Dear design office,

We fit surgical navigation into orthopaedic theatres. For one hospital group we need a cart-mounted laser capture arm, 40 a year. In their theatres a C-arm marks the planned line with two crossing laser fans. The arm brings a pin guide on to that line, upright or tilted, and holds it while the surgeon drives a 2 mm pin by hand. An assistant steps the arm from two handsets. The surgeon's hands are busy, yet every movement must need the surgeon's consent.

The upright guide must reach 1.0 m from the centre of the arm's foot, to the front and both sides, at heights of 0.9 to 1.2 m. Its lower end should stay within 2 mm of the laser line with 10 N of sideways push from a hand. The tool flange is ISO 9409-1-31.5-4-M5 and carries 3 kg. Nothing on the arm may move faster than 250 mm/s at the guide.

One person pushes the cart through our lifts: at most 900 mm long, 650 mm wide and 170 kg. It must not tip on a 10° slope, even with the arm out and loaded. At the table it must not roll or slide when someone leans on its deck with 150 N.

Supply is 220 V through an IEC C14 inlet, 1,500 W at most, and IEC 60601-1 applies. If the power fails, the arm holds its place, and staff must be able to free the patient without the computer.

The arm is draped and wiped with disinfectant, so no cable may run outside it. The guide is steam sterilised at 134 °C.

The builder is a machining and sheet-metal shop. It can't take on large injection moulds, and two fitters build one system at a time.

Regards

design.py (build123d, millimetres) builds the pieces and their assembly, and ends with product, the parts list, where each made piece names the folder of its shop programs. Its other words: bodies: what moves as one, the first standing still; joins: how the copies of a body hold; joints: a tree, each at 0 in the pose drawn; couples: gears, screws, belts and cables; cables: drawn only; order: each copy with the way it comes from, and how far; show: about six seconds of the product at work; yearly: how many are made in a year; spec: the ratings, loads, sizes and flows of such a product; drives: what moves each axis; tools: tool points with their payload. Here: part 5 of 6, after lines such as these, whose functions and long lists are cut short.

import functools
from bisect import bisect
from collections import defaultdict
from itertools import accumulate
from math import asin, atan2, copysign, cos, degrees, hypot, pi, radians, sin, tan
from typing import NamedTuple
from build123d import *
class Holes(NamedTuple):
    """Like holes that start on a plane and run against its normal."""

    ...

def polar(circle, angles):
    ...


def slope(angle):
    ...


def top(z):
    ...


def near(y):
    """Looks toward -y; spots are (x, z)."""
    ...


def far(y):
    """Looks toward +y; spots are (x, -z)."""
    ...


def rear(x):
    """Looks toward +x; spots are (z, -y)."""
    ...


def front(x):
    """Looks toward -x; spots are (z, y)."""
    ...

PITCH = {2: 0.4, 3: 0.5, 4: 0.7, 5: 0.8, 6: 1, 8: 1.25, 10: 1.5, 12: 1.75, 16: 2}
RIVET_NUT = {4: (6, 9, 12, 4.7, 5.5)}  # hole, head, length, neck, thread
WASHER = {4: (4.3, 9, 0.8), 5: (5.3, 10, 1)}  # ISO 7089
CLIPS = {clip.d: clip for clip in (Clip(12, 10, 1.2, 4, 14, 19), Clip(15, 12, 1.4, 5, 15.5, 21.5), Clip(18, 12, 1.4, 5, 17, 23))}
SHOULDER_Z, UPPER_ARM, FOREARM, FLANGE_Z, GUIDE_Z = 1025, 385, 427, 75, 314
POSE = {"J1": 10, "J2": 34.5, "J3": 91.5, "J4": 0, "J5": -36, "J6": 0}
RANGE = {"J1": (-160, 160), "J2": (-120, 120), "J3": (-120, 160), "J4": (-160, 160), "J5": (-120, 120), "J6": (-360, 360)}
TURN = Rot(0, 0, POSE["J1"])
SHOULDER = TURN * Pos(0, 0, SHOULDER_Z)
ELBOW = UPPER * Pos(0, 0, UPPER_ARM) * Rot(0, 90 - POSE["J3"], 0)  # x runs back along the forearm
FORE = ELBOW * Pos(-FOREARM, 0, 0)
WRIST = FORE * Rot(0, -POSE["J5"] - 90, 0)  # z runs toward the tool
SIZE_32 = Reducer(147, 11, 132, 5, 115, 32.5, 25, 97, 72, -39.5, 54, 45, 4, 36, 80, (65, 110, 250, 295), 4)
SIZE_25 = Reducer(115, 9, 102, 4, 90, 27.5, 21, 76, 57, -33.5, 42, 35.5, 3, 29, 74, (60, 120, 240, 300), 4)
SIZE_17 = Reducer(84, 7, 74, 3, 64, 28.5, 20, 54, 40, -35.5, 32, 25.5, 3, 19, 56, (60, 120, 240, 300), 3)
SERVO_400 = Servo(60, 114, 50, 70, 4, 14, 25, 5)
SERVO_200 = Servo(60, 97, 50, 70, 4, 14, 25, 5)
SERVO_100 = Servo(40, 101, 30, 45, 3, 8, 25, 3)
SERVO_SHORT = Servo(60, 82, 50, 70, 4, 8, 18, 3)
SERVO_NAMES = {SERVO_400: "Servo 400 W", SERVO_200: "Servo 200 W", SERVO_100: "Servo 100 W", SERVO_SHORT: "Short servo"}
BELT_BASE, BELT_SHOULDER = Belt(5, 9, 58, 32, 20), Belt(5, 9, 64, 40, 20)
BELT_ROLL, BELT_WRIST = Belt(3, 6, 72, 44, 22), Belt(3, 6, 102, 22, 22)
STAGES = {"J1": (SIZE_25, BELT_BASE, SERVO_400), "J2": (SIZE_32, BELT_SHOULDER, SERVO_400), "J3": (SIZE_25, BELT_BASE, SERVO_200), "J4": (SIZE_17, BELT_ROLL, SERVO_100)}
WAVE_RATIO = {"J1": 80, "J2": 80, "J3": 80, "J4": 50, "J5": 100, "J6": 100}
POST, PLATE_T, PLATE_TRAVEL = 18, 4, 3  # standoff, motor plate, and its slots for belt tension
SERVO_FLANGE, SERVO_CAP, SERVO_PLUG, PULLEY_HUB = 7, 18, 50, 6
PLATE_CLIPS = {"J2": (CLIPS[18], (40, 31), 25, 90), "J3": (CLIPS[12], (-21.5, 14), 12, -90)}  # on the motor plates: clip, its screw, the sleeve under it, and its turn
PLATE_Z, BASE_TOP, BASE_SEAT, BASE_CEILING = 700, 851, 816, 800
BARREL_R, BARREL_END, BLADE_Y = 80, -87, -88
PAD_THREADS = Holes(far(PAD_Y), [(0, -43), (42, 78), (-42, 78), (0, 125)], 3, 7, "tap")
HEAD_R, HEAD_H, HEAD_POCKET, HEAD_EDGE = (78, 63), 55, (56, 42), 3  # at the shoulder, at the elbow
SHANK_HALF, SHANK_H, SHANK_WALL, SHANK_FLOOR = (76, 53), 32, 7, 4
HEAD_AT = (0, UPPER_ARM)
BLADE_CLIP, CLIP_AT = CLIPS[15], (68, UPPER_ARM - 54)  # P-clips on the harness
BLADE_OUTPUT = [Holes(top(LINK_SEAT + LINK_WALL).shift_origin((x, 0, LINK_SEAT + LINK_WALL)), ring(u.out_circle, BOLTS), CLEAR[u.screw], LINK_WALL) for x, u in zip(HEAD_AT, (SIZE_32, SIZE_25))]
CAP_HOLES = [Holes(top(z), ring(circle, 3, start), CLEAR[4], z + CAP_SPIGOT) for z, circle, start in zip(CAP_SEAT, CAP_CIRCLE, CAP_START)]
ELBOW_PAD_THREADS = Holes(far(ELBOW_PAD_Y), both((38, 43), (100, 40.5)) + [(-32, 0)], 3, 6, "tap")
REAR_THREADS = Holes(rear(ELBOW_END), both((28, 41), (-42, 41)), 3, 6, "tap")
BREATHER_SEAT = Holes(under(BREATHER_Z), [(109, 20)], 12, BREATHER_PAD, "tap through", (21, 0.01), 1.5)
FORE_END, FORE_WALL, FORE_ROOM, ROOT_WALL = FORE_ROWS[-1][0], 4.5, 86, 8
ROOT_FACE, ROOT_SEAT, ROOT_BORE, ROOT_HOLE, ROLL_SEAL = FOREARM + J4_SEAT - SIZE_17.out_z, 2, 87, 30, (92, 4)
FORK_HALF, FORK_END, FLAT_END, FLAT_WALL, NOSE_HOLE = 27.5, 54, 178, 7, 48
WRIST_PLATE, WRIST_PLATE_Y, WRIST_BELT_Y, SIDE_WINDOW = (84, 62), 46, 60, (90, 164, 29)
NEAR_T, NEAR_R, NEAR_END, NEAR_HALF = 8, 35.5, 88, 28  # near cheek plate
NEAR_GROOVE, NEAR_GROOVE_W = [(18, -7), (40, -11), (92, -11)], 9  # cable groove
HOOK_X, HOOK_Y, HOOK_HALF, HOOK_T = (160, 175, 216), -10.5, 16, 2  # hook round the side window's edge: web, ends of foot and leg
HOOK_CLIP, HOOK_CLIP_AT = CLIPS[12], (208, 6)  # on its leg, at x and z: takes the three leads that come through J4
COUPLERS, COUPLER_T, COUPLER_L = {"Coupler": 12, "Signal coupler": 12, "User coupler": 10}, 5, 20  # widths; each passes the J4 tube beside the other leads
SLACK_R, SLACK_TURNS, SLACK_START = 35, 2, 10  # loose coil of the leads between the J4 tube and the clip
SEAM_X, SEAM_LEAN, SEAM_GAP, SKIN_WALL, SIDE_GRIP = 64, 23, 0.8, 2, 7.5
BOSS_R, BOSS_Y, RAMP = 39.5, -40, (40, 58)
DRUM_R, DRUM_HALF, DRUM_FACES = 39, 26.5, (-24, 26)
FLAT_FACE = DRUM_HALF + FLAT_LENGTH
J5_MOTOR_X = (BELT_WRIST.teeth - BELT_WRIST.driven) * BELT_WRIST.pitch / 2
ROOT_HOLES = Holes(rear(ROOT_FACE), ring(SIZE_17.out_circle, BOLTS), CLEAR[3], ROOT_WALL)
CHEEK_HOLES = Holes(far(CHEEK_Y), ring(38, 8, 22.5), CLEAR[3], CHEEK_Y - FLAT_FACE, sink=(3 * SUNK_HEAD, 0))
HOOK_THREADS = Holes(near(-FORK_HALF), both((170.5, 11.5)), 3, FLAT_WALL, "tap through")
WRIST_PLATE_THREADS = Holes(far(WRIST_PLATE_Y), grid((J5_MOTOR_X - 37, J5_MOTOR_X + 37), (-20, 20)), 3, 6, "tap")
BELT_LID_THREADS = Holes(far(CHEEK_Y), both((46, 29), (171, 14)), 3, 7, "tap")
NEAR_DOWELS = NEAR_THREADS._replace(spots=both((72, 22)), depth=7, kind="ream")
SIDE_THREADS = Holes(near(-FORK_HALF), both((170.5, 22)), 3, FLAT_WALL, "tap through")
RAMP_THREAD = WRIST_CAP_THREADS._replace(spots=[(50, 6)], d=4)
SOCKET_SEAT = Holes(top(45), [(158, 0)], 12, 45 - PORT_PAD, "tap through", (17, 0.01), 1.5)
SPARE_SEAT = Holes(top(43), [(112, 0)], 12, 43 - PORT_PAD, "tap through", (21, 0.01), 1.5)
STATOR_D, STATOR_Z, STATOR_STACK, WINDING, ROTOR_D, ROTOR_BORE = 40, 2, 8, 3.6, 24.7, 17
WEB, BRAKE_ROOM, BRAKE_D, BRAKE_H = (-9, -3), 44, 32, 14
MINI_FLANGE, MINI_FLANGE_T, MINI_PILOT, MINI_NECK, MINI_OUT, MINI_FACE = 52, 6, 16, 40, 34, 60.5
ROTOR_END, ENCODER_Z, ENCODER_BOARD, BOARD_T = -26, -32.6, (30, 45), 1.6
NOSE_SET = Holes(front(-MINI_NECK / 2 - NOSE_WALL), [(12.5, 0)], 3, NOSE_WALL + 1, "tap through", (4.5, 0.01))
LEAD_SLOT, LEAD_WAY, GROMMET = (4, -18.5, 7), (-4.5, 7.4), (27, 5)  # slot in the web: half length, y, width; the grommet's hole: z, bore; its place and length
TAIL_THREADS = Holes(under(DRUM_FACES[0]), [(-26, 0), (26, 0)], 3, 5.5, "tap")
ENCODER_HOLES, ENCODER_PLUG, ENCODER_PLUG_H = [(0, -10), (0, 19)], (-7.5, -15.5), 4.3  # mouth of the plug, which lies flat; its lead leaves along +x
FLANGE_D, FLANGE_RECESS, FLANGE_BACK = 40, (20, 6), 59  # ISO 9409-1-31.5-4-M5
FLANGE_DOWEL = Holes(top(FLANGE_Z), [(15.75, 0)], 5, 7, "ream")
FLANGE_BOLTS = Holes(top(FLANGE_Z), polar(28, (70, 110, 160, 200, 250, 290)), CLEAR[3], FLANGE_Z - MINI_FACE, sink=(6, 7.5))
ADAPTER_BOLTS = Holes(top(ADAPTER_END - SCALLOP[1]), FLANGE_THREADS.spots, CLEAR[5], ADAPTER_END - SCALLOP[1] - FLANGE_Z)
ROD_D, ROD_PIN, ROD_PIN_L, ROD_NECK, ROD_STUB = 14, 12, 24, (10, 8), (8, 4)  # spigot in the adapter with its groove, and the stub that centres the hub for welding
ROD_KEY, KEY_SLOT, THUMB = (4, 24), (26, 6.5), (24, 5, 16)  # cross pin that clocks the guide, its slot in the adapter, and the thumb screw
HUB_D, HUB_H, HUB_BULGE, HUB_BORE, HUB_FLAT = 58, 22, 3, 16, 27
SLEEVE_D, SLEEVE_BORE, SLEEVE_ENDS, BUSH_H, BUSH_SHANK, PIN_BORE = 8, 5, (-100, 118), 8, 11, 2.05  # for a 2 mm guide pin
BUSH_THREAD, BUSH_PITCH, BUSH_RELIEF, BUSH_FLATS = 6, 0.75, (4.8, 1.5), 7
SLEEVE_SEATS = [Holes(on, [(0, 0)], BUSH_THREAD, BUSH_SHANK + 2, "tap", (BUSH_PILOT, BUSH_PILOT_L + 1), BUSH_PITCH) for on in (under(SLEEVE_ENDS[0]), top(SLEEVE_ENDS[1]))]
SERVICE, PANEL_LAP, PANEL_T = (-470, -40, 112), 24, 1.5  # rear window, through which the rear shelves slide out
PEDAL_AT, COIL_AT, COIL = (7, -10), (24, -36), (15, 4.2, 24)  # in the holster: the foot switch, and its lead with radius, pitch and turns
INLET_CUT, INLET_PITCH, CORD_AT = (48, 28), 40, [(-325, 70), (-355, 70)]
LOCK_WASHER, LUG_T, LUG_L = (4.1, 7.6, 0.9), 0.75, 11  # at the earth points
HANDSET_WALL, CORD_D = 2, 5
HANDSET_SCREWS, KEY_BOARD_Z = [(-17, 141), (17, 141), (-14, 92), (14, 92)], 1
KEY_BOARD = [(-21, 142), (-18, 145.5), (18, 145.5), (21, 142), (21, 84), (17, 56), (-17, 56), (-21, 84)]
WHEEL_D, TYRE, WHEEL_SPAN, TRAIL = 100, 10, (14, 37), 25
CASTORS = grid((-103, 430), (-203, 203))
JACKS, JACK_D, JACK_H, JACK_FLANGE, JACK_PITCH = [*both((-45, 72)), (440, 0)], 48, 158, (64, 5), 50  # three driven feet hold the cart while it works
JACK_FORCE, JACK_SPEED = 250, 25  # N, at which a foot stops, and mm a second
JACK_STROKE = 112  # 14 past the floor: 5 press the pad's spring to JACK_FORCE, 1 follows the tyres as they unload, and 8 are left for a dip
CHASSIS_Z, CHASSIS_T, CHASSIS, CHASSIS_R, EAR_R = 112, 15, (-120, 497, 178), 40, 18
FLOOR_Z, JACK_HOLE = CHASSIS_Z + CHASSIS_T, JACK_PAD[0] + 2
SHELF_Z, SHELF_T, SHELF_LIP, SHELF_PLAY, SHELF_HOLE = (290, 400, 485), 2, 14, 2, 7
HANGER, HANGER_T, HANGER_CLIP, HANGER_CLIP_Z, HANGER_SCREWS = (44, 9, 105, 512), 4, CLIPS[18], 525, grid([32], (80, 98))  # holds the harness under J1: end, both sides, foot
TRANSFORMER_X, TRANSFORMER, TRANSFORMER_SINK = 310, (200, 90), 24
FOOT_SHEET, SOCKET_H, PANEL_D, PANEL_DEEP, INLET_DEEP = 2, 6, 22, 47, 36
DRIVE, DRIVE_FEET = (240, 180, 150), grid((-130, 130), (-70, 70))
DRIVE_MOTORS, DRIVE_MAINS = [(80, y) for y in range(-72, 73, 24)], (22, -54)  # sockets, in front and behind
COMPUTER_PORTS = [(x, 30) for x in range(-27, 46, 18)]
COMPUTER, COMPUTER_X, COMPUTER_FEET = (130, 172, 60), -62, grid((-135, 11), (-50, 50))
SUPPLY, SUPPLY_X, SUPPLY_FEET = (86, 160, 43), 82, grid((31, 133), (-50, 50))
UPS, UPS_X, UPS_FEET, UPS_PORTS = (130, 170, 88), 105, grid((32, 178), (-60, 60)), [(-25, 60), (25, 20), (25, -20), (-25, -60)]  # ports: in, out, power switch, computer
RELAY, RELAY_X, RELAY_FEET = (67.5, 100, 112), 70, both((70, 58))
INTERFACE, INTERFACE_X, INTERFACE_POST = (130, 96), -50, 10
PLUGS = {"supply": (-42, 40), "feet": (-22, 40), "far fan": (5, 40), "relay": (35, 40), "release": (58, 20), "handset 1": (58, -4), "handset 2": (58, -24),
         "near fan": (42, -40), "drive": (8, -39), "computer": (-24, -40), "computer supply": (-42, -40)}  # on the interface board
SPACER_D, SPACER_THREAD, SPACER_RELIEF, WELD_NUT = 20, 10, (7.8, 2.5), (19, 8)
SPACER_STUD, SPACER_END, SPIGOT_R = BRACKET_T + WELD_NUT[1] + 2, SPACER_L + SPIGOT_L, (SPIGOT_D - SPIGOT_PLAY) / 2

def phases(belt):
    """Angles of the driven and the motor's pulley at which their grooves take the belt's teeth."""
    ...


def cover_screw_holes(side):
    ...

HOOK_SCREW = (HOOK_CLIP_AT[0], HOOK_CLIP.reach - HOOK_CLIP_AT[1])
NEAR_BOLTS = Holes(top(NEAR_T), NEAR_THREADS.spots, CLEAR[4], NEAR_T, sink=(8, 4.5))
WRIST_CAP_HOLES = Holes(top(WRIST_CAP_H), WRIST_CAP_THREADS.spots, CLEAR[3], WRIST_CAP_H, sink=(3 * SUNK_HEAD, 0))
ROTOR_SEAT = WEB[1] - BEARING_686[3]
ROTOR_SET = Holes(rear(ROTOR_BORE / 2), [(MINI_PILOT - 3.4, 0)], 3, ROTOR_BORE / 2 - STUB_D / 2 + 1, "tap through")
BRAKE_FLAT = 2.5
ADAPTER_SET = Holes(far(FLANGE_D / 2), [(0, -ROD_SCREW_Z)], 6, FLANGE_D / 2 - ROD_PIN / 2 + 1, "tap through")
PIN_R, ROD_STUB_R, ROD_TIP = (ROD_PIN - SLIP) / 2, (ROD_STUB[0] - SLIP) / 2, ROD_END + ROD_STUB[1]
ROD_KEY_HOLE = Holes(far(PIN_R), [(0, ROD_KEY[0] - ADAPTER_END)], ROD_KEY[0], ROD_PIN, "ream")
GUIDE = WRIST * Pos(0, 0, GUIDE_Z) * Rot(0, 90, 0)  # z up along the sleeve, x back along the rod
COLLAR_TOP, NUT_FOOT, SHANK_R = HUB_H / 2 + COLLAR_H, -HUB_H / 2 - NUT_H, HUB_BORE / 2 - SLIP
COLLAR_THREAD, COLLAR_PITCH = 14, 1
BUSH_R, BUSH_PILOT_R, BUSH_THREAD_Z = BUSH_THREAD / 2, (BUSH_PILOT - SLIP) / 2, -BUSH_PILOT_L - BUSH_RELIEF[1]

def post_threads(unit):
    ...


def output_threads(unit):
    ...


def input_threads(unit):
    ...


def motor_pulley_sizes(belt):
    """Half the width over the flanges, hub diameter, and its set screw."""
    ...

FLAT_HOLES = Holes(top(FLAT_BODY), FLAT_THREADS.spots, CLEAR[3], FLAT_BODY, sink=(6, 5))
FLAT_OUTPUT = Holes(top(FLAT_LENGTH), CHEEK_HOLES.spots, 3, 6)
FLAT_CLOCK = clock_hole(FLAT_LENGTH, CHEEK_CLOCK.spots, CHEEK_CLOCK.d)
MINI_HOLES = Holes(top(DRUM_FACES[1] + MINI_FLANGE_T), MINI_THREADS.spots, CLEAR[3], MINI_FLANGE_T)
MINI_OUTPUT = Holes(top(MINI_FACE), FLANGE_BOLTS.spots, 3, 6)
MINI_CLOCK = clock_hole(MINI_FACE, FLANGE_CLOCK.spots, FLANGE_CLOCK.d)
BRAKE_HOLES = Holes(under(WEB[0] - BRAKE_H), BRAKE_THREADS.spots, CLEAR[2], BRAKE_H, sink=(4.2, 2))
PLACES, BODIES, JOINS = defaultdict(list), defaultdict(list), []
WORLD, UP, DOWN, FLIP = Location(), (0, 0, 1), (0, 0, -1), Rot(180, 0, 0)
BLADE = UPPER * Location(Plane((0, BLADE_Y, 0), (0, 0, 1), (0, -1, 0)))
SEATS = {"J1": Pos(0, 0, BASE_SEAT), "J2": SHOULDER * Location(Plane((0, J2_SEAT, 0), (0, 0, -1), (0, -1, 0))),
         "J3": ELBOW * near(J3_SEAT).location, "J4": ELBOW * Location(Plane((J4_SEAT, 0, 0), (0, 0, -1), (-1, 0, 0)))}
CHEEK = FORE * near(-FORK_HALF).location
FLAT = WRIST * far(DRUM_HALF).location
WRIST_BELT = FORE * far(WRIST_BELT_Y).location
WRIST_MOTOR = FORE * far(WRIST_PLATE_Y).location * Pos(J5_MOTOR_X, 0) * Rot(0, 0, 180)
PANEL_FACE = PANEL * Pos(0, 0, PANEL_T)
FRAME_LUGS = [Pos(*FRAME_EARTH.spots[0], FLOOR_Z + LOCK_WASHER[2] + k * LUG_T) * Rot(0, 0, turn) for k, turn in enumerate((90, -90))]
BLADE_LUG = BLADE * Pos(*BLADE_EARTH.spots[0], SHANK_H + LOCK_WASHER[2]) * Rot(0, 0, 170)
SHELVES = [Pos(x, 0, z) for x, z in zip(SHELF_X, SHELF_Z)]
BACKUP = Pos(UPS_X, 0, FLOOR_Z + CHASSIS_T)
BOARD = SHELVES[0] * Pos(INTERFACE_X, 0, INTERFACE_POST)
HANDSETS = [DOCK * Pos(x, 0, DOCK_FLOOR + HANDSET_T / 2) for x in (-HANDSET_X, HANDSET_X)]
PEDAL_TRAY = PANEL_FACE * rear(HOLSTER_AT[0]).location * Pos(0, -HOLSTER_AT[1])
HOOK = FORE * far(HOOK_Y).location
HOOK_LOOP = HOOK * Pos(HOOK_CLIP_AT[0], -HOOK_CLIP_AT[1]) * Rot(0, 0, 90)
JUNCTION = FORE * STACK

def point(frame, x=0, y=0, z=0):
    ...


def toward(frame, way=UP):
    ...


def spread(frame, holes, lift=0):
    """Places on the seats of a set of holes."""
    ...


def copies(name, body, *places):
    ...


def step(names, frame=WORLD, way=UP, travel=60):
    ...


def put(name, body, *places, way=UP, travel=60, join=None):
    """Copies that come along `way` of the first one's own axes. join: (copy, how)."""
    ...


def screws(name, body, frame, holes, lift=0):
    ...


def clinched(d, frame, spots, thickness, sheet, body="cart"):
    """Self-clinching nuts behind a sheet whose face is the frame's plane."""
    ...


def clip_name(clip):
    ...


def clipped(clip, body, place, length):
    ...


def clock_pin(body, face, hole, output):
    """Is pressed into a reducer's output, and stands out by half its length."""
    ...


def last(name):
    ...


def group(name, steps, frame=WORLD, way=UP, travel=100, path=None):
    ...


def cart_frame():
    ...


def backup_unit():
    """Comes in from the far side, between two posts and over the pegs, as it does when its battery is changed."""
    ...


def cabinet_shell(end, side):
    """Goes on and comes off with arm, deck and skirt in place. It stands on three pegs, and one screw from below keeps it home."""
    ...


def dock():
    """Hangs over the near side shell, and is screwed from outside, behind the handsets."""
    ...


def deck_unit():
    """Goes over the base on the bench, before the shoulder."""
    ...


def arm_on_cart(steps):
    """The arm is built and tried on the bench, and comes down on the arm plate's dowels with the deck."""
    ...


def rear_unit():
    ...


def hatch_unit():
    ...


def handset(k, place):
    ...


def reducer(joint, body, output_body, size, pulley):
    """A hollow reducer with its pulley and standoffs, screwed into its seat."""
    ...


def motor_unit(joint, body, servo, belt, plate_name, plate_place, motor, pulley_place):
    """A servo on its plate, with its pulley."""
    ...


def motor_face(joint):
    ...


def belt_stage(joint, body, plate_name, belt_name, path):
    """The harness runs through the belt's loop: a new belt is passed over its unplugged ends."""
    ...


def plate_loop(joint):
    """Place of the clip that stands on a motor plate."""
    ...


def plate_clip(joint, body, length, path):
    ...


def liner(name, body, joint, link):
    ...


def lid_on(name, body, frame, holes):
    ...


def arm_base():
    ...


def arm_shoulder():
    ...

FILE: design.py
def arm_elbow():
    steps = [put("Elbow housing", "elbow", ELBOW), *reducer("J4", "elbow", "forearm", 17, "Roll pulley"),
             *belt_stage("J4", "elbow", "Roll motor plate", "Roll belt", [(0, 0, -3), (-20, 0, 0), (0, 0, -200)]),
             *reducer("J3", "elbow", "upper arm", 25, "Base pulley"), *belt_stage("J3", "elbow", "Base motor plate", "Base belt", [(0, 0, -130)]),
             put("Elbow seal", "elbow", SEATS["J3"] * Pos(0, 0, SIZE_25.flange_t), join=("Elbow housing-1", "press")), put("Breather", "elbow", *spread(ELBOW, BREATHER_SEAT)),
             *plate_clip("J3", "elbow", 20, [(0, 0, 20), (0, 8, 0), (0, 0, 80)])]
    return [*group("elbow", steps, BLADE, DOWN), screws("Cap screw M4x16", "upper arm", BLADE, BLADE_OUTPUT[1]),
            *(s for x in CLIP_AT for s in clipped(BLADE_CLIP, "upper arm", BLADE * Pos(x, 0, SHANK_H) * Rot(0, 0, 90), 12))]

def wrist_unit():
    spin = WRIST_BELT * Rot(0, 0, phases(BELT_WRIST)[0])
    screw = motor_pulley_sizes(BELT_WRIST)[2]
    gear = [put("Rotor shaft", "J6 motor", WRIST), put("Rotor", "J6 motor", WRIST * Pos(0, 0, STATOR_Z - 1), join=("Rotor shaft-1", "glue")),
            step(copies("Flange reducer housing", "wrist", WRIST) + copies("Flange reducer output", "tool", WRIST) + copies("Flange reducer input", "J6 motor", WRIST), WRIST),
            screws("Set screw M3x5", "J6 motor", WRIST, ROTOR_SET, BRAKE_FLAT + 5 - ROTOR_BORE / 2), clock_pin("tool", WRIST * Pos(0, 0, MINI_FACE), MINI_CLOCK, "Flange reducer output")]
    bearing = WRIST * Pos(0, 0, ROTOR_SEAT)
    tail = [put("Tail cover", "wrist", WRIST), put("Encoder board", "wrist", board := WRIST * Pos(0, 0, ENCODER_Z)), screws("Tapping screw 2.2x6.5", "wrist", board, Holes(top(BOARD_T), ENCODER_HOLES, 2, 0))]
    return [put("Wrist body", "wrist", WRIST), step(copies("Rotor bearing outer", "wrist", bearing) + copies("Rotor bearing inner", "J6 motor", bearing), WRIST),
            put("Stator", "wrist", WRIST, join=("Wrist body-1", "glue")), *group("J6 reducer", gear, WRIST), screws("Cap screw M3x12", "wrist", WRIST, MINI_HOLES),
            put("Nose ring", "wrist", nose := WRIST * Pos(0, 0, DRUM_FACES[1])), screws("Set screw M3x4", "wrist", nose, NOSE_SET, NOSE_SET.sink[1]),
            step(copies("Brake body", "wrist", WRIST) + copies("Brake disc", "J6 motor", WRIST), WRIST, DOWN), screws("Cap screw M2x16", "wrist", WRIST, BRAKE_HOLES),
            put("Encoder magnet", "J6 motor", WRIST * Pos(0, 0, ROTOR_END) * FLIP, join=("Rotor shaft-1", "glue")),
            *group("tail cover", tail, WRIST, DOWN), screws("Cap screw M3x6", "wrist", WRIST, TAIL_THREADS, 2),
            step(copies("Wrist reducer housing", "wrist", FLAT) + copies("Wrist reducer output", "forearm", FORE * far(DRUM_HALF).location)
                 + copies("Wrist reducer input", "J5 input", spin * Pos(0, 0, DRUM_HALF - WRIST_BELT_Y)), FLAT),
            screws("Cap screw M3x20", "wrist", FLAT, FLAT_HOLES), clock_pin("forearm", FORE * far(FLAT_FACE).location, FLAT_CLOCK, "Wrist reducer output"),
            step(copies("Wrist pulley", "J5 input", spin * FLIP), FLAT),
            screws("Set screw M3x4", "J5 input", spin * FLIP, screw, SERVO_SHORT.shaft / 2 + 4 - screw.on.origin.Y),
            put("Wrist grommet", "wrist", WRIST * near(-GROMMET[0]).location, join=("Wrist body-1", "press"))]


def harness_hook():
    """The leads' slack lets them be plugged and clipped while the hook is still outside."""
    steps = [put("Harness hook", "forearm", FORE), clinched(HOOK_CLIP.screw, HOOK, [HOOK_SCREW], HOOK_T, "Harness hook", "forearm"), *clipped(HOOK_CLIP, "forearm", HOOK_LOOP, 10),
             *(put(name, "forearm", JUNCTION * Pos(0, 0, k * COUPLER_T)) for k, name in enumerate(COUPLERS)), {"put": copies("Cable tie", "forearm", JUNCTION), "in_place": "tied"}]
    JOINS.extend(["Cable tie-1", last(name), "tie"] for name in ("Harness hook", *COUPLERS))
    return [*group("harness hook", steps, FORE, path=[(-60, 0, 0), (0, -80, 0)]), screws("Cap screw M3x8", "forearm", FORE, HOOK_THREADS, HOOK_T)]


def arm_forearm():
    steps = [put("Forearm", "forearm", FORE), put("Roll seal", "forearm", FORE * rear(FORE_END - ROLL_SEAL[1] - 1).location, join=("Forearm-1", "press")),
             put("User socket", "forearm", *spread(FORE, SOCKET_SEAT)), put("Port plug", "forearm", *spread(FORE, SPARE_SEAT)),
             put("Dowel 4x12", "forearm", *spread(FORE, NEAR_DOWELS, 0.5 - NEAR_DOWELS.depth), join=("Forearm-1", "press")), liner("Roll tube", "forearm", "J4", "Forearm")]
    pulley = WRIST_BELT * Pos(J5_MOTOR_X, 0) * Rot(0, 0, phases(BELT_WRIST)[1]) * FLIP
    order = [*group("forearm", steps, FORE, (-1, 0, 0)),
             put("Cap screw M3x12", "forearm", *(p * FLIP for p in spread(FORE, ROOT_HOLES, -ROOT_WALL)), travel=330),
             put("Hole plug", "forearm", FORE * rear(FORK_END).location, way=DOWN, travel=110, join=("Forearm-1", "press")),
             *group("wrist", wrist_unit(), CHEEK), screws("Sunk screw M3x10", "forearm", FORE, CHEEK_HOLES),
             step(copies("Wrist bearing outer", "forearm", CHEEK) + copies("Wrist bearing inner", "wrist", CHEEK), CHEEK),
             put("Wrist cheek", "forearm", CHEEK), screws("Cap screw M4x12", "forearm", CHEEK, NEAR_BOLTS), *harness_hook(),
             *group("J5 motor", motor_unit("J5", "forearm", SERVO_SHORT, BELT_WRIST, "Wrist motor plate", WRIST_MOTOR, WRIST_MOTOR, pulley), WRIST_MOTOR),
             {"put": copies("Wrist belt", "forearm", WRIST_BELT), "in_place": "threaded"},  # hooked behind the motor pulley's flange and slid on to the plain wrist pulley
             screws("Cap screw M3x8", "forearm", FORE, WRIST_PLATE_THREADS, PLATE_T)]
    JOINS.extend([["Rotor bearing outer-1", "Wrist body-1", "press"], ["Rotor bearing inner-1", "Rotor shaft-1", "press"], ["Wrist bearing inner-1", "Wrist body-1", "press"]])  # journals are k5, drawn at nominal size
    return order


def arm_covers():
    caps = [BLADE * Pos(x, 0, HEAD_H) for x in HEAD_AT]
    cap_place = FORE * near(BOSS_Y).location
    return [*lid_on("Shoulder cover", "shoulder", SHOULDER, PAD_THREADS), *lid_on("Elbow side cover", "elbow", ELBOW, ELBOW_PAD_THREADS),
            *lid_on("Elbow rear cover", "elbow", ELBOW, REAR_THREADS), *lid_on("Belt cover", "forearm", FORE, BELT_LID_THREADS),
            put("Blade cover", "upper arm", BLADE), *(screws("Tapping screw 2.9x13", "upper arm", BLADE, cover_screw_holes(side)) for side in (1, -1)),
            put("Shoulder cap", "upper arm", caps[0]), screws("Cap screw M4x12", "upper arm", caps[0], CAP_HOLES[0]),
            put("Elbow cap", "upper arm", caps[1]), screws("Cap screw M4x16", "upper arm", caps[1], CAP_HOLES[1]),
            put("Forearm cover", "forearm", FORE, way=(0, -1, 0)), screws("Cap screw M3x12", "forearm", FORE, SIDE_THREADS, SIDE_GRIP),
            put("Wrist cover", "forearm", FORE, way=(0, -1, 0)), screws("Button screw M4x10", "forearm", FORE, RAMP_THREAD, 3),
            put("Wrist cap", "forearm", cap_place), screws("Sunk screw M3x16", "forearm", cap_place, WRIST_CAP_HOLES)]


def tool():
    sleeve = [put("Guide sleeve", "tool", GUIDE), put("Guide collar", "tool", GUIDE, travel=150, join=("Guide sleeve-1", "weld")),
              *(put("Guide bush", "tool", GUIDE * end.on.location) for end in SLEEVE_SEATS)]
    guide = [put("Guide hub", "tool", GUIDE), put("Tool rod", "tool", WRIST, way=DOWN, join=("Guide hub-1", "weld")),
             put("Dowel 4x24", "tool", *spread(WRIST, ROD_KEY_HOLE, -PIN_R - ROD_KEY[1] / 2), join=("Tool rod-1", "press")),
             *group("sleeve", sleeve, GUIDE, travel=200), put("Guide nut", "tool", GUIDE, way=DOWN, travel=180)]
    return [put("Tool flange", "tool", WRIST), screws("Cap screw M3x12", "tool", WRIST, FLANGE_BOLTS),
            put("Dowel 5x12", "tool", *spread(WRIST, FLANGE_DOWEL, 0.5 - FLANGE_DOWEL.depth), join=("Tool flange-1", "press")),
            put("Tool adapter", "tool", WRIST), screws("Cap screw M5x30", "tool", WRIST, ADAPTER_BOLTS),
            *group("guide", guide, WRIST), put("Thumb screw", "tool", *spread(WRIST, ADAPTER_SET, ROD_NECK[0] / 2 + THUMB[2] - FLANGE_D / 2))]


# The machine screws of the arm and the frame, the set screws, the handle's posts and the castors' stems go in with medium threadlocker; the guide is put together dry
# Each lead is drawn, arm end first and with its plug on, through the open joints and clips at its step, and plugged in before the covers go on. Through the J4 tube
# the J5 lead goes first, with its round 13 mm plug; the flat plugs of the user lead and then of the J6 lead follow beside it, one behind the other
ORDER = [*cart_frame(), *arm_on_cart([*arm_base(), *deck_unit(), *arm_shoulder(), *arm_elbow(), *arm_forearm(), *arm_covers()]),
         *backup_unit(), *(s for end in ("side", "front") for side in (-1, 1) for s in cabinet_shell(end, side)), *dock(),
         *tool(), *rear_unit(), *hatch_unit(), *(s for k, place in enumerate(HANDSETS, 1) for s in handset(k, place))]


# ---- What each piece is

WHITE, SILVER, GREY = "#f4f4f4 paint", "#c9ccd0 paint", "#b4bfcc paint"
ALLOY, CASTING, STEEL, SHEET, STAINLESS = "aluminium 6061-T6", "aluminium A356", "mild steel S235", "steel DC01", "stainless steel 304"
MADE = {
    (STEEL, "dark grey paint"): ["Chassis", "Ballast", "Rail", "Post", "Cross rail", "Ledge"],
    (SHEET, "zinc steel"): ["Shelf", "Front plate", "Guard", "Harness hook"],
    (SHEET, WHITE): ["Rear panel", "Holster"],
    (STEEL, "zinc steel"): ["Base motor plate", "Shoulder motor plate", "Roll motor plate", "Wrist motor plate", "Handle bracket", "Harness hanger", "Shell peg"],
    ("alloy steel 42CrMo4", "blackened steel"): ["Small stop block", "Large stop block"],
    ("ABS", WHITE): ["Near front shell", "Far front shell", "Near side shell", "Far side shell", "Hatch"],
    ("ABS", SILVER): ["Deck"],
    ("ABS", GREY): ["Skirt"],
    ("ABS", "#2b2b2d plastic"): ["Tray"],
    ("ABS", "white plastic"): ["Shell block"],
    ("PA12", "white plastic"): ["Deck post", "Near corner filler", "Far corner filler", "Front skirt tab", "Rear skirt tab"],
    ("PA12", "#2b2b2d paint"): ["Dock"],
    ("PA12", WHITE): ["Handset front", "Handset back", "Shoulder cover", "Blade cover", "Elbow side cover", "Elbow rear cover", "Belt cover", "Forearm cover", "Wrist cover", "Tail cover"],
    ("silicone", "#d5e8e4 plastic"): ["Keymat"],
    ("FR4", "green plastic"): ["Handset board", "Interface board", "Encoder board"],
    (CASTING, WHITE): ["Base", "Shoulder", "Elbow housing", "Forearm"],  # heat treated to T6 before they are milled
    (ALLOY, WHITE): ["Upper arm", "Wrist cheek", "Wrist body", "Wrist cap", "Nose ring", "Tool adapter"],
    (ALLOY, "aluminium"): ["Arm plate", "Handle", "Turntable", "Base pulley", "Shoulder pulley", "Roll pulley", "Shoulder cap", "Elbow cap"],
    ("acetal (POM)", "white plastic"): ["Cable tube", "Roll tube"],
    ("stainless steel 420", "stainless steel"): ["Guide bush"],
    (STAINLESS, "stainless steel"): ["Handle spacer", "Rotor shaft", "Tool flange", "Tool rod", "Guide hub", "Guide collar", "Guide nut", "Guide sleeve"],
}
STANDARDS = {"Cap screw": "ISO4762", "Button screw": "ISO7380", "Sunk screw": "ISO10642", "Set screw": "ISO4026", "Tapping screw": "TAPPING", "Dowel": "ISO2338", "Nut": "ISO4032", "Washer": "ISO7089", "Clinch nut": "CLINCH"}


def thread(d, z0, z1, male=False, pitch=0):
    return {"male": male, "d": d, "pitch": pitch or PITCH[d], "from": [0, 0, z0], "to": [0, 0, z1]}


def tapped(*sets):
    return [{**thread(h.d, 0, 0, pitch=h.fine), "from": point(h.on.location, x, y), "to": point(h.on.location, x, y, -h.depth)} for h in sets for x, y in h.spots]


def bought(name, material, finish, grams, *threads, **more):
    return {"bought": name, "material": material, "finish": finish, "grams": grams, **({"threads": list(threads)} if threads else {}), **more}


def reducer_parts(piece, name, grams, threads):
    looks = (("housing", "alloy steel", "grey steel"), ("output", "bearing steel", "bright steel"), ("input", "alloy steel", "bright steel"))
    return {f"{piece} {part}": bought(name, material, finish, mass, *tapped(*holes)) for (part, material, finish), mass, holes in zip(looks, grams, threads)}


def hollow_parts(size, unit, rating, grams):
    """Ordered with four tapped holes in the input cover, for the motor plate's standoffs."""
    name = f"strain wave reducer, hollow unit {size}, {rating}, bore {unit.bore}, tapped cover"
    return reducer_parts(f"Reducer {size}", name, grams, ([post_threads(unit)], [output_threads(unit)], [input_threads(unit)]))


def servo_parts(servo, rating, grams):
    name, piece = f"AC servo motor {servo.square} mm, 220 V {rating}, 3000 rpm rated and 6000 at most, with 24 V brake and 17 bit multi-turn absolute encoder", SERVO_NAMES[servo]
    shaft = round(servo.shaft**2 / 3.6)
    return {f"{piece} case": bought(name, "aluminium", "black paint", grams - shaft), f"{piece} shaft": bought(name, "steel", "bright steel", shaft)}


def belt_part(belt, grams):
    return bought(f"timing belt HTD {belt.pitch}M, {belt.width} wide, endless, {belt.pitch * belt.teeth} long, {belt.teeth} teeth", "rubber", "black rubber", grams, flexible=True)


def pulley_part(belt, servo, grams, flanges="two flanges"):
    return bought(f"timing pulley HTD {belt.pitch}M, {belt.driving} teeth, {belt.width} mm belt, bore {servo.shaft}, keyway, {flanges}", "aluminium 6061", "aluminium", grams, *tapped(motor_pulley_sizes(belt)[2]))


CASTOR, STOP = "twin-wheel castor 100, M12 x 14, 100 kg", "emergency stop mushroom button, slim body, 22 mm, 2 NC contacts 24 V 3 A"
FRAMELESS, BRAKE = "frameless torque motor 40 x 8, bore 17, 0.1 N m, 24 V 2.7 A", "spring-applied brake 0.14 N m, 24 V 4 W, bore 6, 32 x 14"
FLOOR_FOOT = (f"electric floor lock, linear actuator 24 V 1 A, stroke {JACK_STROKE}, {JACK_SPEED} mm/s, self-locking screw, stops at {JACK_FORCE} N on its sprung rubber pad, "
              "two contacts that close at 200 N, two sockets")
BOUGHT = {
    **hollow_parts(32, SIZE_32, "80 to 1, 118 N m", (3220, 900, 240)), **hollow_parts(25, SIZE_25, "80 to 1, 63 N m", (1428, 420, 200)), **hollow_parts(17, SIZE_17, "50 to 1, 16 N m", (680, 200, 120)),
    **reducer_parts("Wrist reducer", "strain wave reducer, flat unit 17, 100 to 1, 16 N m, keyed input shaft", (305, 130, 15), ([], [FLAT_OUTPUT], [])),
    **reducer_parts("Flange reducer", "strain wave reducer, mini unit 14, 100 to 1, 7.8 N m, input shaft", (240, 90, 8), ([], [MINI_OUTPUT], [])),
    **servo_parts(SERVO_400, "400 W 1.27 N m 2.8 A", 1600), **servo_parts(SERVO_200, "200 W 0.64 N m 1.6 A", 1200),
    **servo_parts(SERVO_100, "100 W 0.32 N m 1.1 A", 650), **servo_parts(SERVO_SHORT, "100 W 0.32 N m 0.9 A", 850),
    "Stator": bought(FRAMELESS, "laminated silicon steel and copper", "copper", 61), "Rotor": bought(FRAMELESS, "steel ring with neodymium magnets", "nickel", 22),
    "Brake body": bought(BRAKE, "steel", "black steel", 55), "Brake disc": bought(BRAKE, "steel", "bright steel", 6),
    "Encoder magnet": bought("disc magnet 6 x 2.5, N35H, magnetised across its diameter", "magnet NdFeB", "nickel", 0.53),
    "Hatch magnet": {"bought": "MAGNET 10x6"}, "Insert M5": {"bought": "INSERT M5x8"},
    **{f"{name} bearing {part}": {"bought": f"BEARING {size}"} for name, size in (("Wrist", 6805), ("Rotor", 686)) for part in ("inner", "outer")},
    "Base belt": belt_part(BELT_BASE, 9), "Shoulder belt": belt_part(BELT_SHOULDER, 10), "Roll belt": belt_part(BELT_ROLL, 3), "Wrist belt": belt_part(BELT_WRIST, 4),
    "Motor pulley 5M": pulley_part(BELT_BASE, SERVO_400, 24), "Motor pulley 3M": pulley_part(BELT_ROLL, SERVO_100, 10),
    "Wrist pulley": pulley_part(BELT_WRIST, SERVO_SHORT, 9, "no flanges"),
    **{f"Standoff M{d}x{length}": bought(f"male-female hexagon standoff M{d} x {length} + {2 * d}, steel", "steel", "zinc steel", grams, thread(d, 0, -2 * d, True), thread(d, length, length - 2 * d))
       for d, length, grams in ((3, INTERFACE_POST, 2), (3, POST, 4), (4, POST, 6))},
    **{clip_name(clip): bought(f"nylon P-clip {clip.d} mm, {clip.width} wide, M{clip.screw}, black", "pa6", "black plastic", grams) for clip, grams in zip(CLIPS.values(), (0.95, 1.57, 1.8))},
    **{f"Spacer sleeve M{clip.screw}": bought(f"round spacer sleeve {WASHER[clip.screw][0]} x {WASHER[clip.screw][1]} x {sleeve}", "aluminium", "aluminium", grams)
       for (clip, _, sleeve, _), grams in zip(PLATE_CLIPS.values(), (3.8, 1.6))},
    "Coupler": bought("flat in-line connector 12 x 5, mated pair, keyed, 3 contacts 15 A", "pa6", "yellow plastic", 2.5),
    "Signal coupler": bought("flat in-line crimp connector 12 x 5, mated pair, keyed, 2 mm pitch, 10 contacts 2 A", "pa6", "black plastic", 1.5),
    "User coupler": bought("flat in-line crimp connector 10 x 5, mated pair, keyed, 2 mm pitch, 8 contacts 2 A", "pa6", "black plastic", 1.2),
    "Cable tie": bought("cable tie 100 x 2.5, nylon", "pa6", "white plastic", 0.25, flexible=True),
    "Wrist grommet": bought("slit cable grommet 17 x 5, off-centre hole 7.4, epdm", "rubber", "black rubber", 1.1),
    "Handle sleeve": bought("silicone sleeve 20 x 24 x 4", "silicone", "light grey plastic", 0.7),
    "Thumb screw": bought("knurled thumb screw DIN 653 M6 x 16, A2", "stainless steel 304", "stainless steel", 21, thread(ADAPTER_SET.d, 0, -THUMB[2], True)),
    # The five seals are no stock sizes: a seal maker turns them to order.
    "Deck seal": bought("collar seal 162 x 169 x 4.5 with head, light grey silicone", "silicone", "light grey plastic", 14),
    "Base seal": bought("rotary shaft seal 146 x 154 x 5, nbr", "rubber", "black rubber", 9), "Roll seal": bought("rotary shaft seal 84 x 92 x 4, nbr", "rubber", "black rubber", 5),
    "Shoulder seal": bought("axial lip seal 151 x 12.2, white silicone", "silicone", "white plastic", 18), "Elbow seal": bought("axial lip seal 119 x 10.2, white silicone", "silicone", "white plastic", 12),
    "Breather": bought("vent plug M12 x 1.5 with membrane", "pa6", "light grey plastic", 4, thread(12, 0, -8, True, 1.5)),
    "Hole plug": bought("ribbed hole plug 48, white", "pa6", "white plastic", 5),
    "Port plug": bought("screw plug DIN908 M12x1.5, hexagon socket 6", "stainless steel 304", "stainless steel", 10, thread(12, 0, -6, True, 1.5)),
    "User socket": bought("circular connector M12 A, 8 pins, panel, 30 V 2 A, with wires and screw cap", "brass, nickel plated", "nickel", 20, thread(12, 0, -12, True, 1.5)),
    "Castor stem": bought(CASTOR, "steel", "zinc steel", 110, thread(12, CHASSIS_Z, FLOOR_Z - 1, True)), "Castor fork": bought(CASTOR, "pa6", "#3a4658 plastic", 240),
    "Castor wheels": bought(CASTOR, "pa6", "#c5d0de plastic", 200), "Castor tyre": bought(CASTOR, "polyurethane", "#3a4658 plastic", 70),
    "Floor foot body": bought(FLOOR_FOOT, "aluminium", "black paint", 650), "Floor foot ram": bought(FLOOR_FOOT, "stainless steel 304", "stainless steel", 250),
    "Transformer": bought("toroidal medical isolation transformer 220 V to 220 V, 1500 VA, with inrush limiter (15 A) and thermal cut-out", "steel and copper, potted", "black plastic", 13000),
    "Servo drive": bought("six-axis servo drive and motion controller, 220 V 1500 W, five axes 8.5 A peak and one 24 V 8 A peak, six brake outputs, dynamic braking, "
                          "two-channel safe torque off and enable, safely limited axis speed, tool speed and torque, ready contact, encoder battery", "aluminium", "dark grey paint", 6500),
    "Computer": bought("fanless industrial computer 24 V 30 W", "aluminium", "aluminium", 1500),
    "Power supply": bought("enclosed medical power supply 220 V to 24 V 400 W, 16.7 A", "aluminium", "aluminium", 750),
    "Backup unit": bought("uninterruptible DC supply 24 V 10 A, with fused sealed lead battery 3.2 Ah and charger, remote on and off, start from the battery, "
                          "buffer timer, deep-discharge cut-off, USB shutdown signal", "steel", "dark grey paint", 3400),
    "Safety relay": bought("configurable safety relay 24 V 3 W, six two-channel inputs, reset input, 6 instant and 2 delayed NO contacts 6 A", "pa6", "yellow plastic", 480),
    "Fan": bought("axial fan 80 x 80 x 25, 24 V 2.4 W, 64 m3/h", "pbt, glass-filled", "black plastic", 74),
    "Stop button body": bought(STOP, "pa6", "yellow plastic", 42, thread(PANEL_D, 0, -13, True, 1.5)), "Stop button head": bought(STOP, "pa6", "red plastic", 14),
    "Key switch": bought("panel key switch 22 mm, spring return, 1 NO, 24 V 3 A", "pa6", "black plastic", 45, thread(PANEL_D, 0, -13, True, 1.5)),
    "Brake selector": bought("panel selector switch 22 mm, off and 6 positions, 24 V 2 A", "pa6", "black plastic", 45, thread(PANEL_D, 0, -13, True, 1.5)),
    "Feet switch": bought("panel key switch 22 mm, two-pole reversing, spring return to off, with a key of its own, 24 V 6 A", "pa6", "black plastic", 45, thread(PANEL_D, 0, -13, True, 1.5)),
    "Power switch": bought("panel selector switch 22 mm, off and on, 1 NO, 24 V 3 A", "pa6", "green plastic", 45, thread(PANEL_D, 0, -13, True, 1.5)),
    "Foot switch": bought("medical enabling foot switch, three positions, two channels 24 V 1 A, IPX8, with coiled lead 3 m", "pa6", "yellow plastic", 260),
    "Network socket": bought("RJ45 panel socket 22 mm, 4 kV isolated", "pa6", "black plastic", 25, thread(PANEL_D, 0, -13, True, 1.5)),
    "Panel nut": bought("panel nut M22 x 1.5", "pa6", "grey plastic", 4, thread(PANEL_D, 0, 6, pitch=1.5)),
    "Mains inlet": bought("IEC appliance inlet C14 with V-Lock cord retention, two-pole switch, two fuses T10A and medical filter, 250 V 10 A", "pa6", "black plastic", 70),
    "Cord gland": bought("cable gland M12 x 1.5, cable 3.5 to 7 mm, nylon", "pa6", "grey plastic", 4, thread(12, 0, -8, True, 1.5)),
    "Gland nut": bought("gland locknut M12 x 1.5", "pa6", "grey plastic", 1, thread(12, 0, 5, pitch=1.5)),
    "Start button": bought("panel push button 22 mm, momentary, 1 NO, 24 V 3 A", "pa6", "blue plastic", 35, thread(PANEL_D, 0, -13, True, 1.5)),
    "Tube plug": bought("tube end plug for tube 40 x 40 x 3", "polyethylene", "black plastic", 9),
    "Earth stud": {"bought": "ISO7380 M4x12", "finish": "zinc steel"}, "Lock washer": bought("toothed lock washer M4, DIN 6798 A", "spring steel", "zinc steel", 0.2),
    "Earth lug": bought("crimp ring terminal M4, 0.5-1.5 mm2", "tinned copper", "tin", 0.6),
    **{f"Rivet nut M{d}": bought(f"blind rivet nut M{d}, flat head, sheet 2-4, steel", "steel", "zinc steel", 0.4 * d, thread(d, tapped_length - length, -length))
       for d, (_, _, length, _, tapped_length) in RIVET_NUT.items()},
    "Weld nut": bought("hexagon weld nut M10, DIN 929", "steel", "zinc steel", 13, thread(SPACER_THREAD, 0, WELD_NUT[1])),
}
PIECES = {name: {"folder": name.lower().replace(" ", "_"), "material": material, "finish": finish} for (material, finish), names in MADE.items() for name in names} | BOUGHT
PIECES |= {name: {"bought": f"{STANDARDS[kind]} {size}", "finish": "stainless steel" if kind in ("Dowel", "Set screw") else "zinc steel"}
           for name in PLACES for kind, _, size in [name.rpartition(" ")] if kind in STANDARDS}
PIECES["Guide collar"]["threads"] = [thread(COLLAR_THREAD, -HUB_H / 2 + 2, NUT_FOOT + 3, True, COLLAR_PITCH)]
PIECES["Guide bush"]["threads"] = [thread(BUSH_THREAD, BUSH_THREAD_Z, -BUSH_SHANK, True, BUSH_PITCH)]
PIECES["Guide sleeve"]["threads"] = tapped(*SLEEVE_SEATS)
PIECES["Handle spacer"]["threads"] = [thread(SPACER_THREAD, -SPACER_RELIEF[1], -SPACER_STUD, True)]
PIECES["Guide nut"]["threads"] = [thread(COLLAR_THREAD, -HUB_H / 2, NUT_FOOT + 1, pitch=COLLAR_PITCH)]


# ---- Motion

AXES = {"J1": ("cart", "shoulder", WORLD), "J2": ("shoulder", "upper arm", SHOULDER * near(0).location), "J3": ("upper arm", "elbow", ELBOW * near(0).location),
        "J4": ("elbow", "forearm", SEATS["J4"]), "J5": ("forearm", "wrist", FORE * near(0).location), "J6": ("wrist", "tool", WRIST)}
RATINGS = {"J1": (63, 137, 270), "J2": (118, 304, 202), "J3": (53, 137, 270), "J4": (16, 34, 324), "J5": (16, 37, 324), "J6": (7, 19, 300)}  # rated and peak N m, degrees a second
TRAINS = {  # motor, its pulley, belt, driven pulley, reducer's input and its moving side
    "J1": ("Servo 400 W {}-1", "Motor pulley 5M-1", "Base belt-1", "Base pulley-1", "Reducer 25 input-1", "Reducer 25 output-1"),
    "J2": ("Servo 400 W {}-2", "Motor pulley 5M-2", "Shoulder belt-1", "Shoulder pulley-1", "Reducer 32 input-1", "Reducer 32 output-1"),
    "J3": ("Servo 200 W {}-1", "Motor pulley 5M-3", "Base belt-2", "Base pulley-2", "Reducer 25 input-2", "Reducer 25 housing-2"),
    "J4": ("Servo 100 W {}-1", "Motor pulley 3M-1", "Roll belt-1", "Roll pulley-1", "Reducer 17 input-1", "Reducer 17 output-1"),
    "J5": ("Short servo {}-1", "Motor pulley 3M-2", "Wrist belt-1", "Wrist pulley-1", "Wrist reducer input-1", "Wrist reducer housing-1")}


def servo_axis(joint, *motor):
    return {"joint": joint, "by": list(motor), **dict(zip(("rated", "peak", "speed"), RATINGS[joint])), "brake": True}


def hinge(name, on, moves, frame, **more):
    return {"name": name, "type": "hinge", "on": on, "moves": moves, "at": point(frame), "axis": toward(frame), **more}


# The ranges and speeds are each axis's own, and the controller keeps the arm off the cart. The drive's safety functions hold J1 and J2 to 12, J3 to 18 and J4 to J6 to 30 degrees a second,
# and both ends of the sleeve, with all axes together, to 250 mm/s, or to 25 mm/s while it is jogged or fed. A third of an axis's rated torque more than the arm's weight asks
# (35 N at full reach on J2) stops it
JOINTS = [hinge(joint, *AXES[joint], range=[end - POSE[joint] for end in RANGE[joint]]) for joint in AXES]
COUPLES, DRIVES = [], []
for joint, (motor, driving, belt, driven, wave, moving) in TRAINS.items():
    parent, child, axis = AXES[joint]
    carrier, turns = (child, 1) if joint == "J3" else (parent, 1 if joint == "J5" else -1)
    JOINTS += [hinge(f"{joint} input", carrier, f"{joint} input", axis), hinge(f"{joint} motor", carrier, f"{joint} motor", WRIST_MOTOR * FLIP if joint == "J5" else motor_face(joint))]
    COUPLES += [{"follows": f"{joint} input", "drive": joint, "ratio": turns * WAVE_RATIO[joint] + (joint == "J5"), "between": [wave, moving], "unit": True},
                {"follows": f"{joint} motor", "drive": f"{joint} input", "between": [driving, driven], "belt": belt}]
    DRIVES.append(servo_axis(joint, motor.format("case"), motor.format("shaft")))
JOINTS.append(hinge("J6 motor", "wrist", "J6 motor", WRIST))
COUPLES.append({"follows": "J6 motor", "drive": "J6", "ratio": -WAVE_RATIO["J6"], "between": ["Flange reducer input-1", "Flange reducer output-1"], "unit": True})
DRIVES.append(servo_axis("J6", "Stator-1", "Rotor-1"))
for k, (x, y) in enumerate(CASTORS, 1):
    JOINTS += [hinge(f"swivel {k}", "cart", f"castor {k}", Pos(x, y)), hinge(f"wheel {k}", f"castor {k}", f"wheel {k}", Pos(x + TRAIL, y, WHEEL_D / 2) * far(0).location)]
for k, (x, y) in enumerate(JACKS, 1):
    actuator = [f"Floor foot body-{k}", f"Floor foot ram-{k}"]
    JOINTS.append({**hinge(f"foot {k}", "cart", f"foot {k}", Pos(x, y, FLOOR_Z) * FLIP), "type": "slide", "range": [0, JACK_STROKE], "holds_by": actuator})
    DRIVES.append({"joint": f"foot {k}", "by": actuator, "rated": JACK_FORCE, "peak": JACK_FORCE, "speed": JACK_SPEED})
for k, place in enumerate(PLACES["Stop button head"], 1):  # each latches in, and a twist lets it out
    JOINTS.append({**hinge(f"stop button {k}", "cart", f"stop button {k}", place * FLIP), "type": "slide", "range": [0, 5]})


# ---- Cables

ARM_LEADS = {  # socket on the drive, diameter, and its lane (radius, angle) up to J2, along the upper arm, and through J4
    "J2": (6, 6.5, (5.5, 125)), "J3": (5, 6.5, (5.5, 51), (4.2, 63)), "J4": (4, 5.5, (6, -13), (4.7, -63)),
    "J5": (2, 5.5, (0.8, -81), (4.7, 150), (3.2, 55)), "J6": (0, 5.5, (6, -140), (4.7, -136), (3.2, -75)), "user": (1, 4, (6.8, 176), (5.5, -4), (3.9, 170)), "earth": (None, 3, (7.2, -54))}
HARNESS_Z, HARNESS_FOOT, LOOP_AT = SHANK_H + BLADE_CLIP.thick + BLADE_CLIP.d / 2, SHELF_Z[2] + DRIVE_MOTORS[0][0], {joint: plate_loop(joint) * Pos(0, 0, clip.thick + clip.d / 2) for joint, (clip, *_) in PLATE_CLIPS.items()}
HARNESS_DIP, HOOK_EYE = HANGER_CLIP_Z - 40, (FORE.inverse() * HOOK_LOOP * Pos(0, HOOK_CLIP.width / -2, HOOK_CLIP.thick + HOOK_CLIP.d / 2)).position


def on(body, frame, *spots):
    return [(body, Vector(point(frame, *spot))) for spot in spots]


def cart(*spots):
    return on("cart", WORLD, *spots)

def cable(d, finish, *runs, bend=4):
    """Follows the corners, and rounds each to `bend` diameters where there is room."""
    bodies, corners = zip(*(corner for run in runs for corner in run))
    legs = [b - a for a, b in zip(corners, corners[1:])]
    ways = [leg.normalized() for leg in legs]
    needs = [0, *(max(bend * d * slope(a.get_angle(b) / 2), 1.5) for a, b in zip(ways, ways[1:])), 0]
    room = [min(1, 0.98 * leg.length / max(a + b, 1)) for leg, a, b in zip(legs, needs, needs[1:])]
    through = [(bodies[0], corners[0], ways[0])]
    for k in range(1, len(legs)):
        cut = needs[k] * min(room[k - 1], room[k])
        through += [(bodies[k], corners[k] - ways[k - 1] * cut, ways[k - 1]), (bodies[k], corners[k] + ways[k] * cut, ways[k])]
    through.append((bodies[-1], corners[-1], ways[-1]))
    return {"d": d, "finish": finish, "through": [[body, [round(v, 2) for v in at], [round(v, 4) for v in way]] for body, at, way in through]}


def socket(spot, reach=50):
    """From a socket in the front of the servo drive."""
    return on("cart", SHELVES[2] * front(-DRIVE[0] / 2).location, (*spot, SOCKET_H), (*spot, reach))


def port(k, reach):
    return on("cart", SHELVES[1] * Pos(COMPUTER_X, 0) * near(-COMPUTER[1] / 2).location, (*COMPUTER_PORTS[k], SOCKET_H), (*COMPUTER_PORTS[k], reach))


def plug(name, rise=45, shift=0):
    """Down into a plug of the interface board."""
    return on("cart", BOARD * Pos(*PLUGS[name]), (shift, 0, rise), (shift, 0, BOARD_T))


def relay(x, side, rise):
    """Down into a terminal of the safety relay."""
    return on("cart", SHELVES[0] * Pos(RELAY_X + x, side * (RELAY[1] / 2 - 7), RELAY[2] - 22), (0, 0, rise), (0, 0, 0))


def backup(k, rise):
    return on("cart", BACKUP * Pos(*UPS_PORTS[k], UPS[2] + SOCKET_H), (0, 0, rise), (0, 0, 0))


def jack(k, shift, rise):
    return on("cart", Pos(*JACKS[k], FLOOR_Z + JACK_H), (shift, 0, rise), (shift, 0, 0))


def behind_panel(at, *depths, shift=0):
    return on("cart", PANEL_FACE, *((at[0] + shift, at[1], -depth) for depth in depths))


def motor_plug(joint, body, reach):
    servo = SERVO_SHORT if joint == "J5" else STAGES[joint][2]
    return on(body, WRIST_MOTOR if joint == "J5" else motor_face(joint), (-servo.square / 2 - reach, 0, -SERVO_PLUG), (-servo.square / 2, 0, -SERVO_PLUG))


def lane(name, k):
    radius, angle = ARM_LEADS[name][2 + k]
    return polar(2 * radius, [angle])[0]


def up_column(name, rise):
    """From the drive through the hanger's clip, the J1 tube and the shoulder's clip."""
    (u, v), k = lane(name, 0), ARM_LEADS[name][0]
    start = cart((0, -90, HARNESS_DIP + 12)) if k is None else socket(DRIVE_MOTORS[k], 30) + cart((85, DRIVE_MOTORS[k][1] / 2, HARNESS_DIP + u))
    x, y, z = (SHOULDER.inverse() * LOOP_AT["J2"]).position
    return (start + on("cart", TURN, (u, v, HARNESS_DIP + u), (u, v, PLATE_Z))
            + on("shoulder", SHOULDER, (u, v, -160 - u / 2), (x + u, y + v, -112 - u / 2), (x + u, y + v, z + rise)))


def into_blade(name):
    """On through the J2 tube."""
    u, v = lane(name, 0)
    return up_column(name, 32 + u) + on("shoulder", SHOULDER, (-v, 46 + 1.5 * v, u)) + on("upper arm", SHOULDER, (-v, BLADE_Y - HARNESS_Z, u))


def to_elbow(name):
    """Along the upper arm under its cover, through both clips, and into the J3 tube."""
    y, z = lane(name, 1)
    return into_blade(name) + on("upper arm", BLADE, (CLIP_AT[0] - 22, y, HARNESS_Z + z), (CLIP_AT[1] + 16, y, HARNESS_Z + z), (UPPER_ARM + 1.4 * z, 1.4 * y, HARNESS_Z + z))


def out_of_blade(name, y):
    u, v = lane(name, 1)
    x, _, z = (ELBOW.inverse() * BLADE * Pos(UPPER_ARM + 1.4 * v, 1.4 * u)).position
    return to_elbow(name) + on("elbow", ELBOW, (x, y, z))


def slack(u, v, steps=40):
    """A lane of the loose coil from the J4 tube to the hook's clip."""
    mouth, line = Vector(ROOT_FACE - ROOT_WALL, 0, 0), []
    for s in (k / steps for k in range(steps + 1)):
        ease, swell = sin(2 * pi * s) / (2 * pi), sin(pi / 2 * min(1, 3 * s, 3 - 3 * s)) ** 2
        (y, z), = polar(2 * SLACK_R * swell, [SLACK_START + 360 * SLACK_TURNS * (s - 0.4 * ease)])
        line.append(Vector(mouth.X + (HOOK_EYE.X - mouth.X) * (s + 0.9 * ease), y + HOOK_EYE.Y * (s - ease) ** 4, z + HOOK_EYE.Z * (s - ease) ** 4))
    ahead, side, spots = Vector(-1, 0, 0), Vector(0, u, v), []
    for at, way in zip(line, [ahead, *((c - a).normalized() for a, c in zip(line, line[2:])), ahead]):
        side = (side - way * side.dot(way)).normalized() * hypot(u, v)
        spots.append(at + side)
    return on("forearm", FORE, *spots, spots[-1] + ahead * (HOOK_CLIP.width + 3))


def to_forearm(name):
    """Through the elbow's clip, the J4 tube and the hook's clip."""
    (u, v), y = lane(name, 2), (ELBOW.inverse() * LOOP_AT["J3"]).position.Y
    return out_of_blade(name, -50) + on("elbow", ELBOW, (6 + u, -20, v), (6 + u, y + u, v), (-28, y + u, v), (-42, u, v)) + slack(u, v)


def coupler_end(tier, reach, shift=0):
    """Out of a coupler of the stack, toward the elbow if reach is positive."""
    x, z = copysign(COUPLER_L / 2, reach), (tier + 0.5) * COUPLER_T
    return on("forearm", JUNCTION, (x, -shift, z), (x + reach, -shift, z))


def pigtail(d, tier, x, z, shift, *end):
    """From its coupler round the hook and along the cheek's groove, and through the grommet at (x, z) to a part of J6."""
    (x0, z0), (x1, z1), (x2, _) = NEAR_GROOVE
    low, over = -FORK_HALF - NEAR_T + 2.5, BOSS_Y - 0.4
    return cable(d, MOTOR, coupler_end(tier, -9, shift),
                 on("forearm", FORE, (HOOK_X[0] - 5, -39, z1 + shift), (x2 - 20, -39, z1 + shift), (x1 + 12, low, z1 + shift), (x1 - 10, low, z1 + 1.5 + shift), (x0 - 1, over, z0 + 1 + shift)),
                 on("wrist", WRIST, (x, over, z), *end), bend=3.05)


def coiled():
    """The foot switch's lead, as it stands in the holster, from the switch to the gland."""
    (x, y), (r, pitch, turns), foot = COIL_AT, COIL, PANEL_T + 3
    corners = [(x + u, y + v, foot + k * pitch / 4) for k, (u, v) in enumerate(polar(2 * r / cos(radians(45)), range(45, 360 * turns, 90)))]
    return on("cart", PEDAL_TRAY, (x + r - 8, PEDAL_AT[1] - 1, foot + 8), *corners[1:], (x + r, y + r, corners[-1][2] + 4), (x + r, y + r, corners[-1][2] + 30), (x + 10, y - 44, corners[-1][2] + 30))


def from_lug(body, lug, reach):
    return on(body, lug, (LUG_L, 0, 1.65), (LUG_L + reach, 0, 1.65))


def cord(k, *droop):
    gland = CORD_AT[k]
    return cable(CORD_D, "#dcdfe2 rubber", on("cart", HANDSETS[k], (0, KEY_BOARD[5][1], KEY_BOARD_Z + BOARD_T + 2.4), (0, 32, 0), (0, -45, 0)), cart(*droop), behind_panel(gland, -48, -22, 12, 50), cart((345, -78 - 8 * k, 372 - 14 * k)), plug(f"handset {k + 1}", 60 - 14 * k), bend=30)


TERMINALS, SUPPLY_TERMINALS = Pos(TRANSFORMER_X, 55, FLOOR_Z + CHASSIS_T + TRANSFORMER[1] + 8), SHELVES[1] * Pos(SUPPLY_X, 72, SUPPLY[2] - 16)
MOTOR, MAINS, SIGNAL, EARTH, LOW = "orange rubber", "black rubber", "grey rubber", "#7fb52a plastic", "red rubber"
PAIR = [(-1, LOW), (1, MAINS)]
PLUG_Z, SLOT_Y = ENCODER_Z + BOARD_T + ENCODER_PLUG_H / 2, LEAD_SLOT[1]
# Rail 220 V AC, 7 A: inlet (switch, two fuses, filter) to the isolation transformer with its inrush limiter; from there to the servo drive and the 24 V supply.
# Earth: inlet to the rear panel's stud, on to the chassis, and from there up the harness to the upper arm. Drive and supply are earthed through their mains leads
# and their feet, the motors and the links that carry them through their leads. Paint is masked under each toothed washer and on the joint faces.
# Rail 24 V DC, 16.7 A, from the supply: J6's power stage 2.7 A (7.3 A for a second), and the backup unit 5.1 A, of which 1 A charges its battery; 12.4 A at most.
# Rail 24 V DC, backed up, 10 A, to the interface board, whose fused branches feed the computer 1.3 A, six brakes 1.5 A, the drive's logic 0.8 A, the three floor feet 3 A,
# and safety relay, fans and handsets (5 V) 0.5 A.
# On and off: the power switch works the backup unit's remote input. Turned off, the unit has the computer shut down over its USB lead and then cuts its output; it charges on
# while there is mains. If the mains fails it warns the computer, and cuts off in the same way after 20 minutes (0.9 of 3.2 Ah). Turned off and on, it starts from what is left,
# for the hand release and the feet.
# J1 to J5: one lead each from the servo drive, with three phases (8.5 A peak) and earth, the brake pair and the encoder's two pairs. J6: the same lead (phases 0.75 mm2) to two
# couplers in the forearm; from there the stator's, the brake's and the encoder's own wires. The user line runs from the drive's inputs over the third coupler to the forearm's socket.
# The J6 encoder board sends its angle on a screened RS-485 pair, and counts turns on the drive's encoder battery while the power is off, as the servos' encoders do.
# The drive opens each brake from its own output, and only while that axis has torque. The outputs pass the interface board, where diodes join the hand release to them.
# Hand release: the selector picks one brake and the key frees it, from the backed-up rail and without software; the drive's dynamic braking lets the link sink at 3 degrees a second.
# Stop chain: both stop buttons, the drive's ready contact and the three feet's contacts in series, two channels each, keep the safety relay armed; only the start button arms it.
# When it drops, two contacts order a braked stop and cut the supply of the drive's brake outputs; 0.3 s later, with the brakes shut, two more open its two torque-off inputs.
# Enable: the foot switch has an input of its own, which does not latch. While the relay is armed, two contacts follow it to the drive's enable input: the arm stops and brakes
# when the foot is lifted or pressed through, and moves again at the next press. All these lines run straight from the relay to the drive, each in a screened pair of its own.
# Feet: their supply runs from the board through two relay contacts, closed only while the relay is not armed and no stop button is down, to their key switch; a stop button
# is pressed and let out before they are raised. Their contact loop runs back along the same three leads and on to the relay, so the arm moves only while all three press on the floor.
# The arm's leads have no jacket: each is a bundle of loose high-flex PTFE cores and thin screened pairs in an open braid, greased in the bores, so that a joint's turn lays them
# round each other and does not twist them. Between their clips they run free for about 470 mm at J1 and at J4: 340 degrees a metre at the end of the range.
# Each lead is drawn as one line, and so are J6's wires, which lie in a loose loop under the wrist cap
CABLES = [
    cable(6.5, MOTOR, socket(DRIVE_MOTORS[3]), cart((110, 0, HARNESS_FOOT + 12), (22, 0, HARNESS_FOOT + 12)), motor_plug("J1", "cart", 27)),
    cable(6.5, MOTOR, up_column("J2", 28), motor_plug("J2", "shoulder", 33)),
    cable(6.5, MOTOR, out_of_blade("J3", -20), on("elbow", ELBOW, (14, 29.5, 0)), motor_plug("J3", "elbow", 1)[1:]),
    cable(5.5, MOTOR, out_of_blade("J4", -14), on("elbow", ELBOW, (-2, 14, -8)), motor_plug("J4", "elbow", 1)[1:]),
    cable(5.5, MOTOR, to_forearm("J5"), motor_plug("J5", "forearm", 38)),
    cable(5.5, MOTOR, to_forearm("J6"), coupler_end(0.5, 6)[::-1]),  # its cores part between the two lower couplers
    cable(4, SIGNAL, to_forearm("user"), coupler_end(2, 6)[::-1]),
    cable(3, SIGNAL, coupler_end(2, -11), on("forearm", spread(FORE, SOCKET_SEAT)[0], (-3, 0, -12))),
    cable(3, EARTH, from_lug("cart", FRAME_LUGS[1], 14), cart((478, -118, 260), (472, -166, 500), (60, -166, 530)), into_blade("earth"), from_lug("upper arm", BLADE_LUG, 12)[::-1]),
    *(pigtail(1.2, 0, 1.5 + k, -2.4, 2.3 + k, (1.5 + k, -26, -2.4), (2 * k, 1.5 - STATOR_D / 2, 0)) for k in (-1, 0, 1)),  # the stator's three phases, 0.5 mm2
    pigtail(2.8, 1, 1.5, -5.9, -0.7, (1.5, SLOT_Y + 1, -5.9), (1.5, SLOT_Y + 1, PLUG_Z), (*ENCODER_PLUG, PLUG_Z)),
    pigtail(1.8, 1, -1.8, -6, -2.9, (-1.8, SLOT_Y - 1, -6), (-1.8, SLOT_Y - 1, WEB[0] - 5), (-1.8, -BRAKE_D / 2, WEB[0] - 10)),
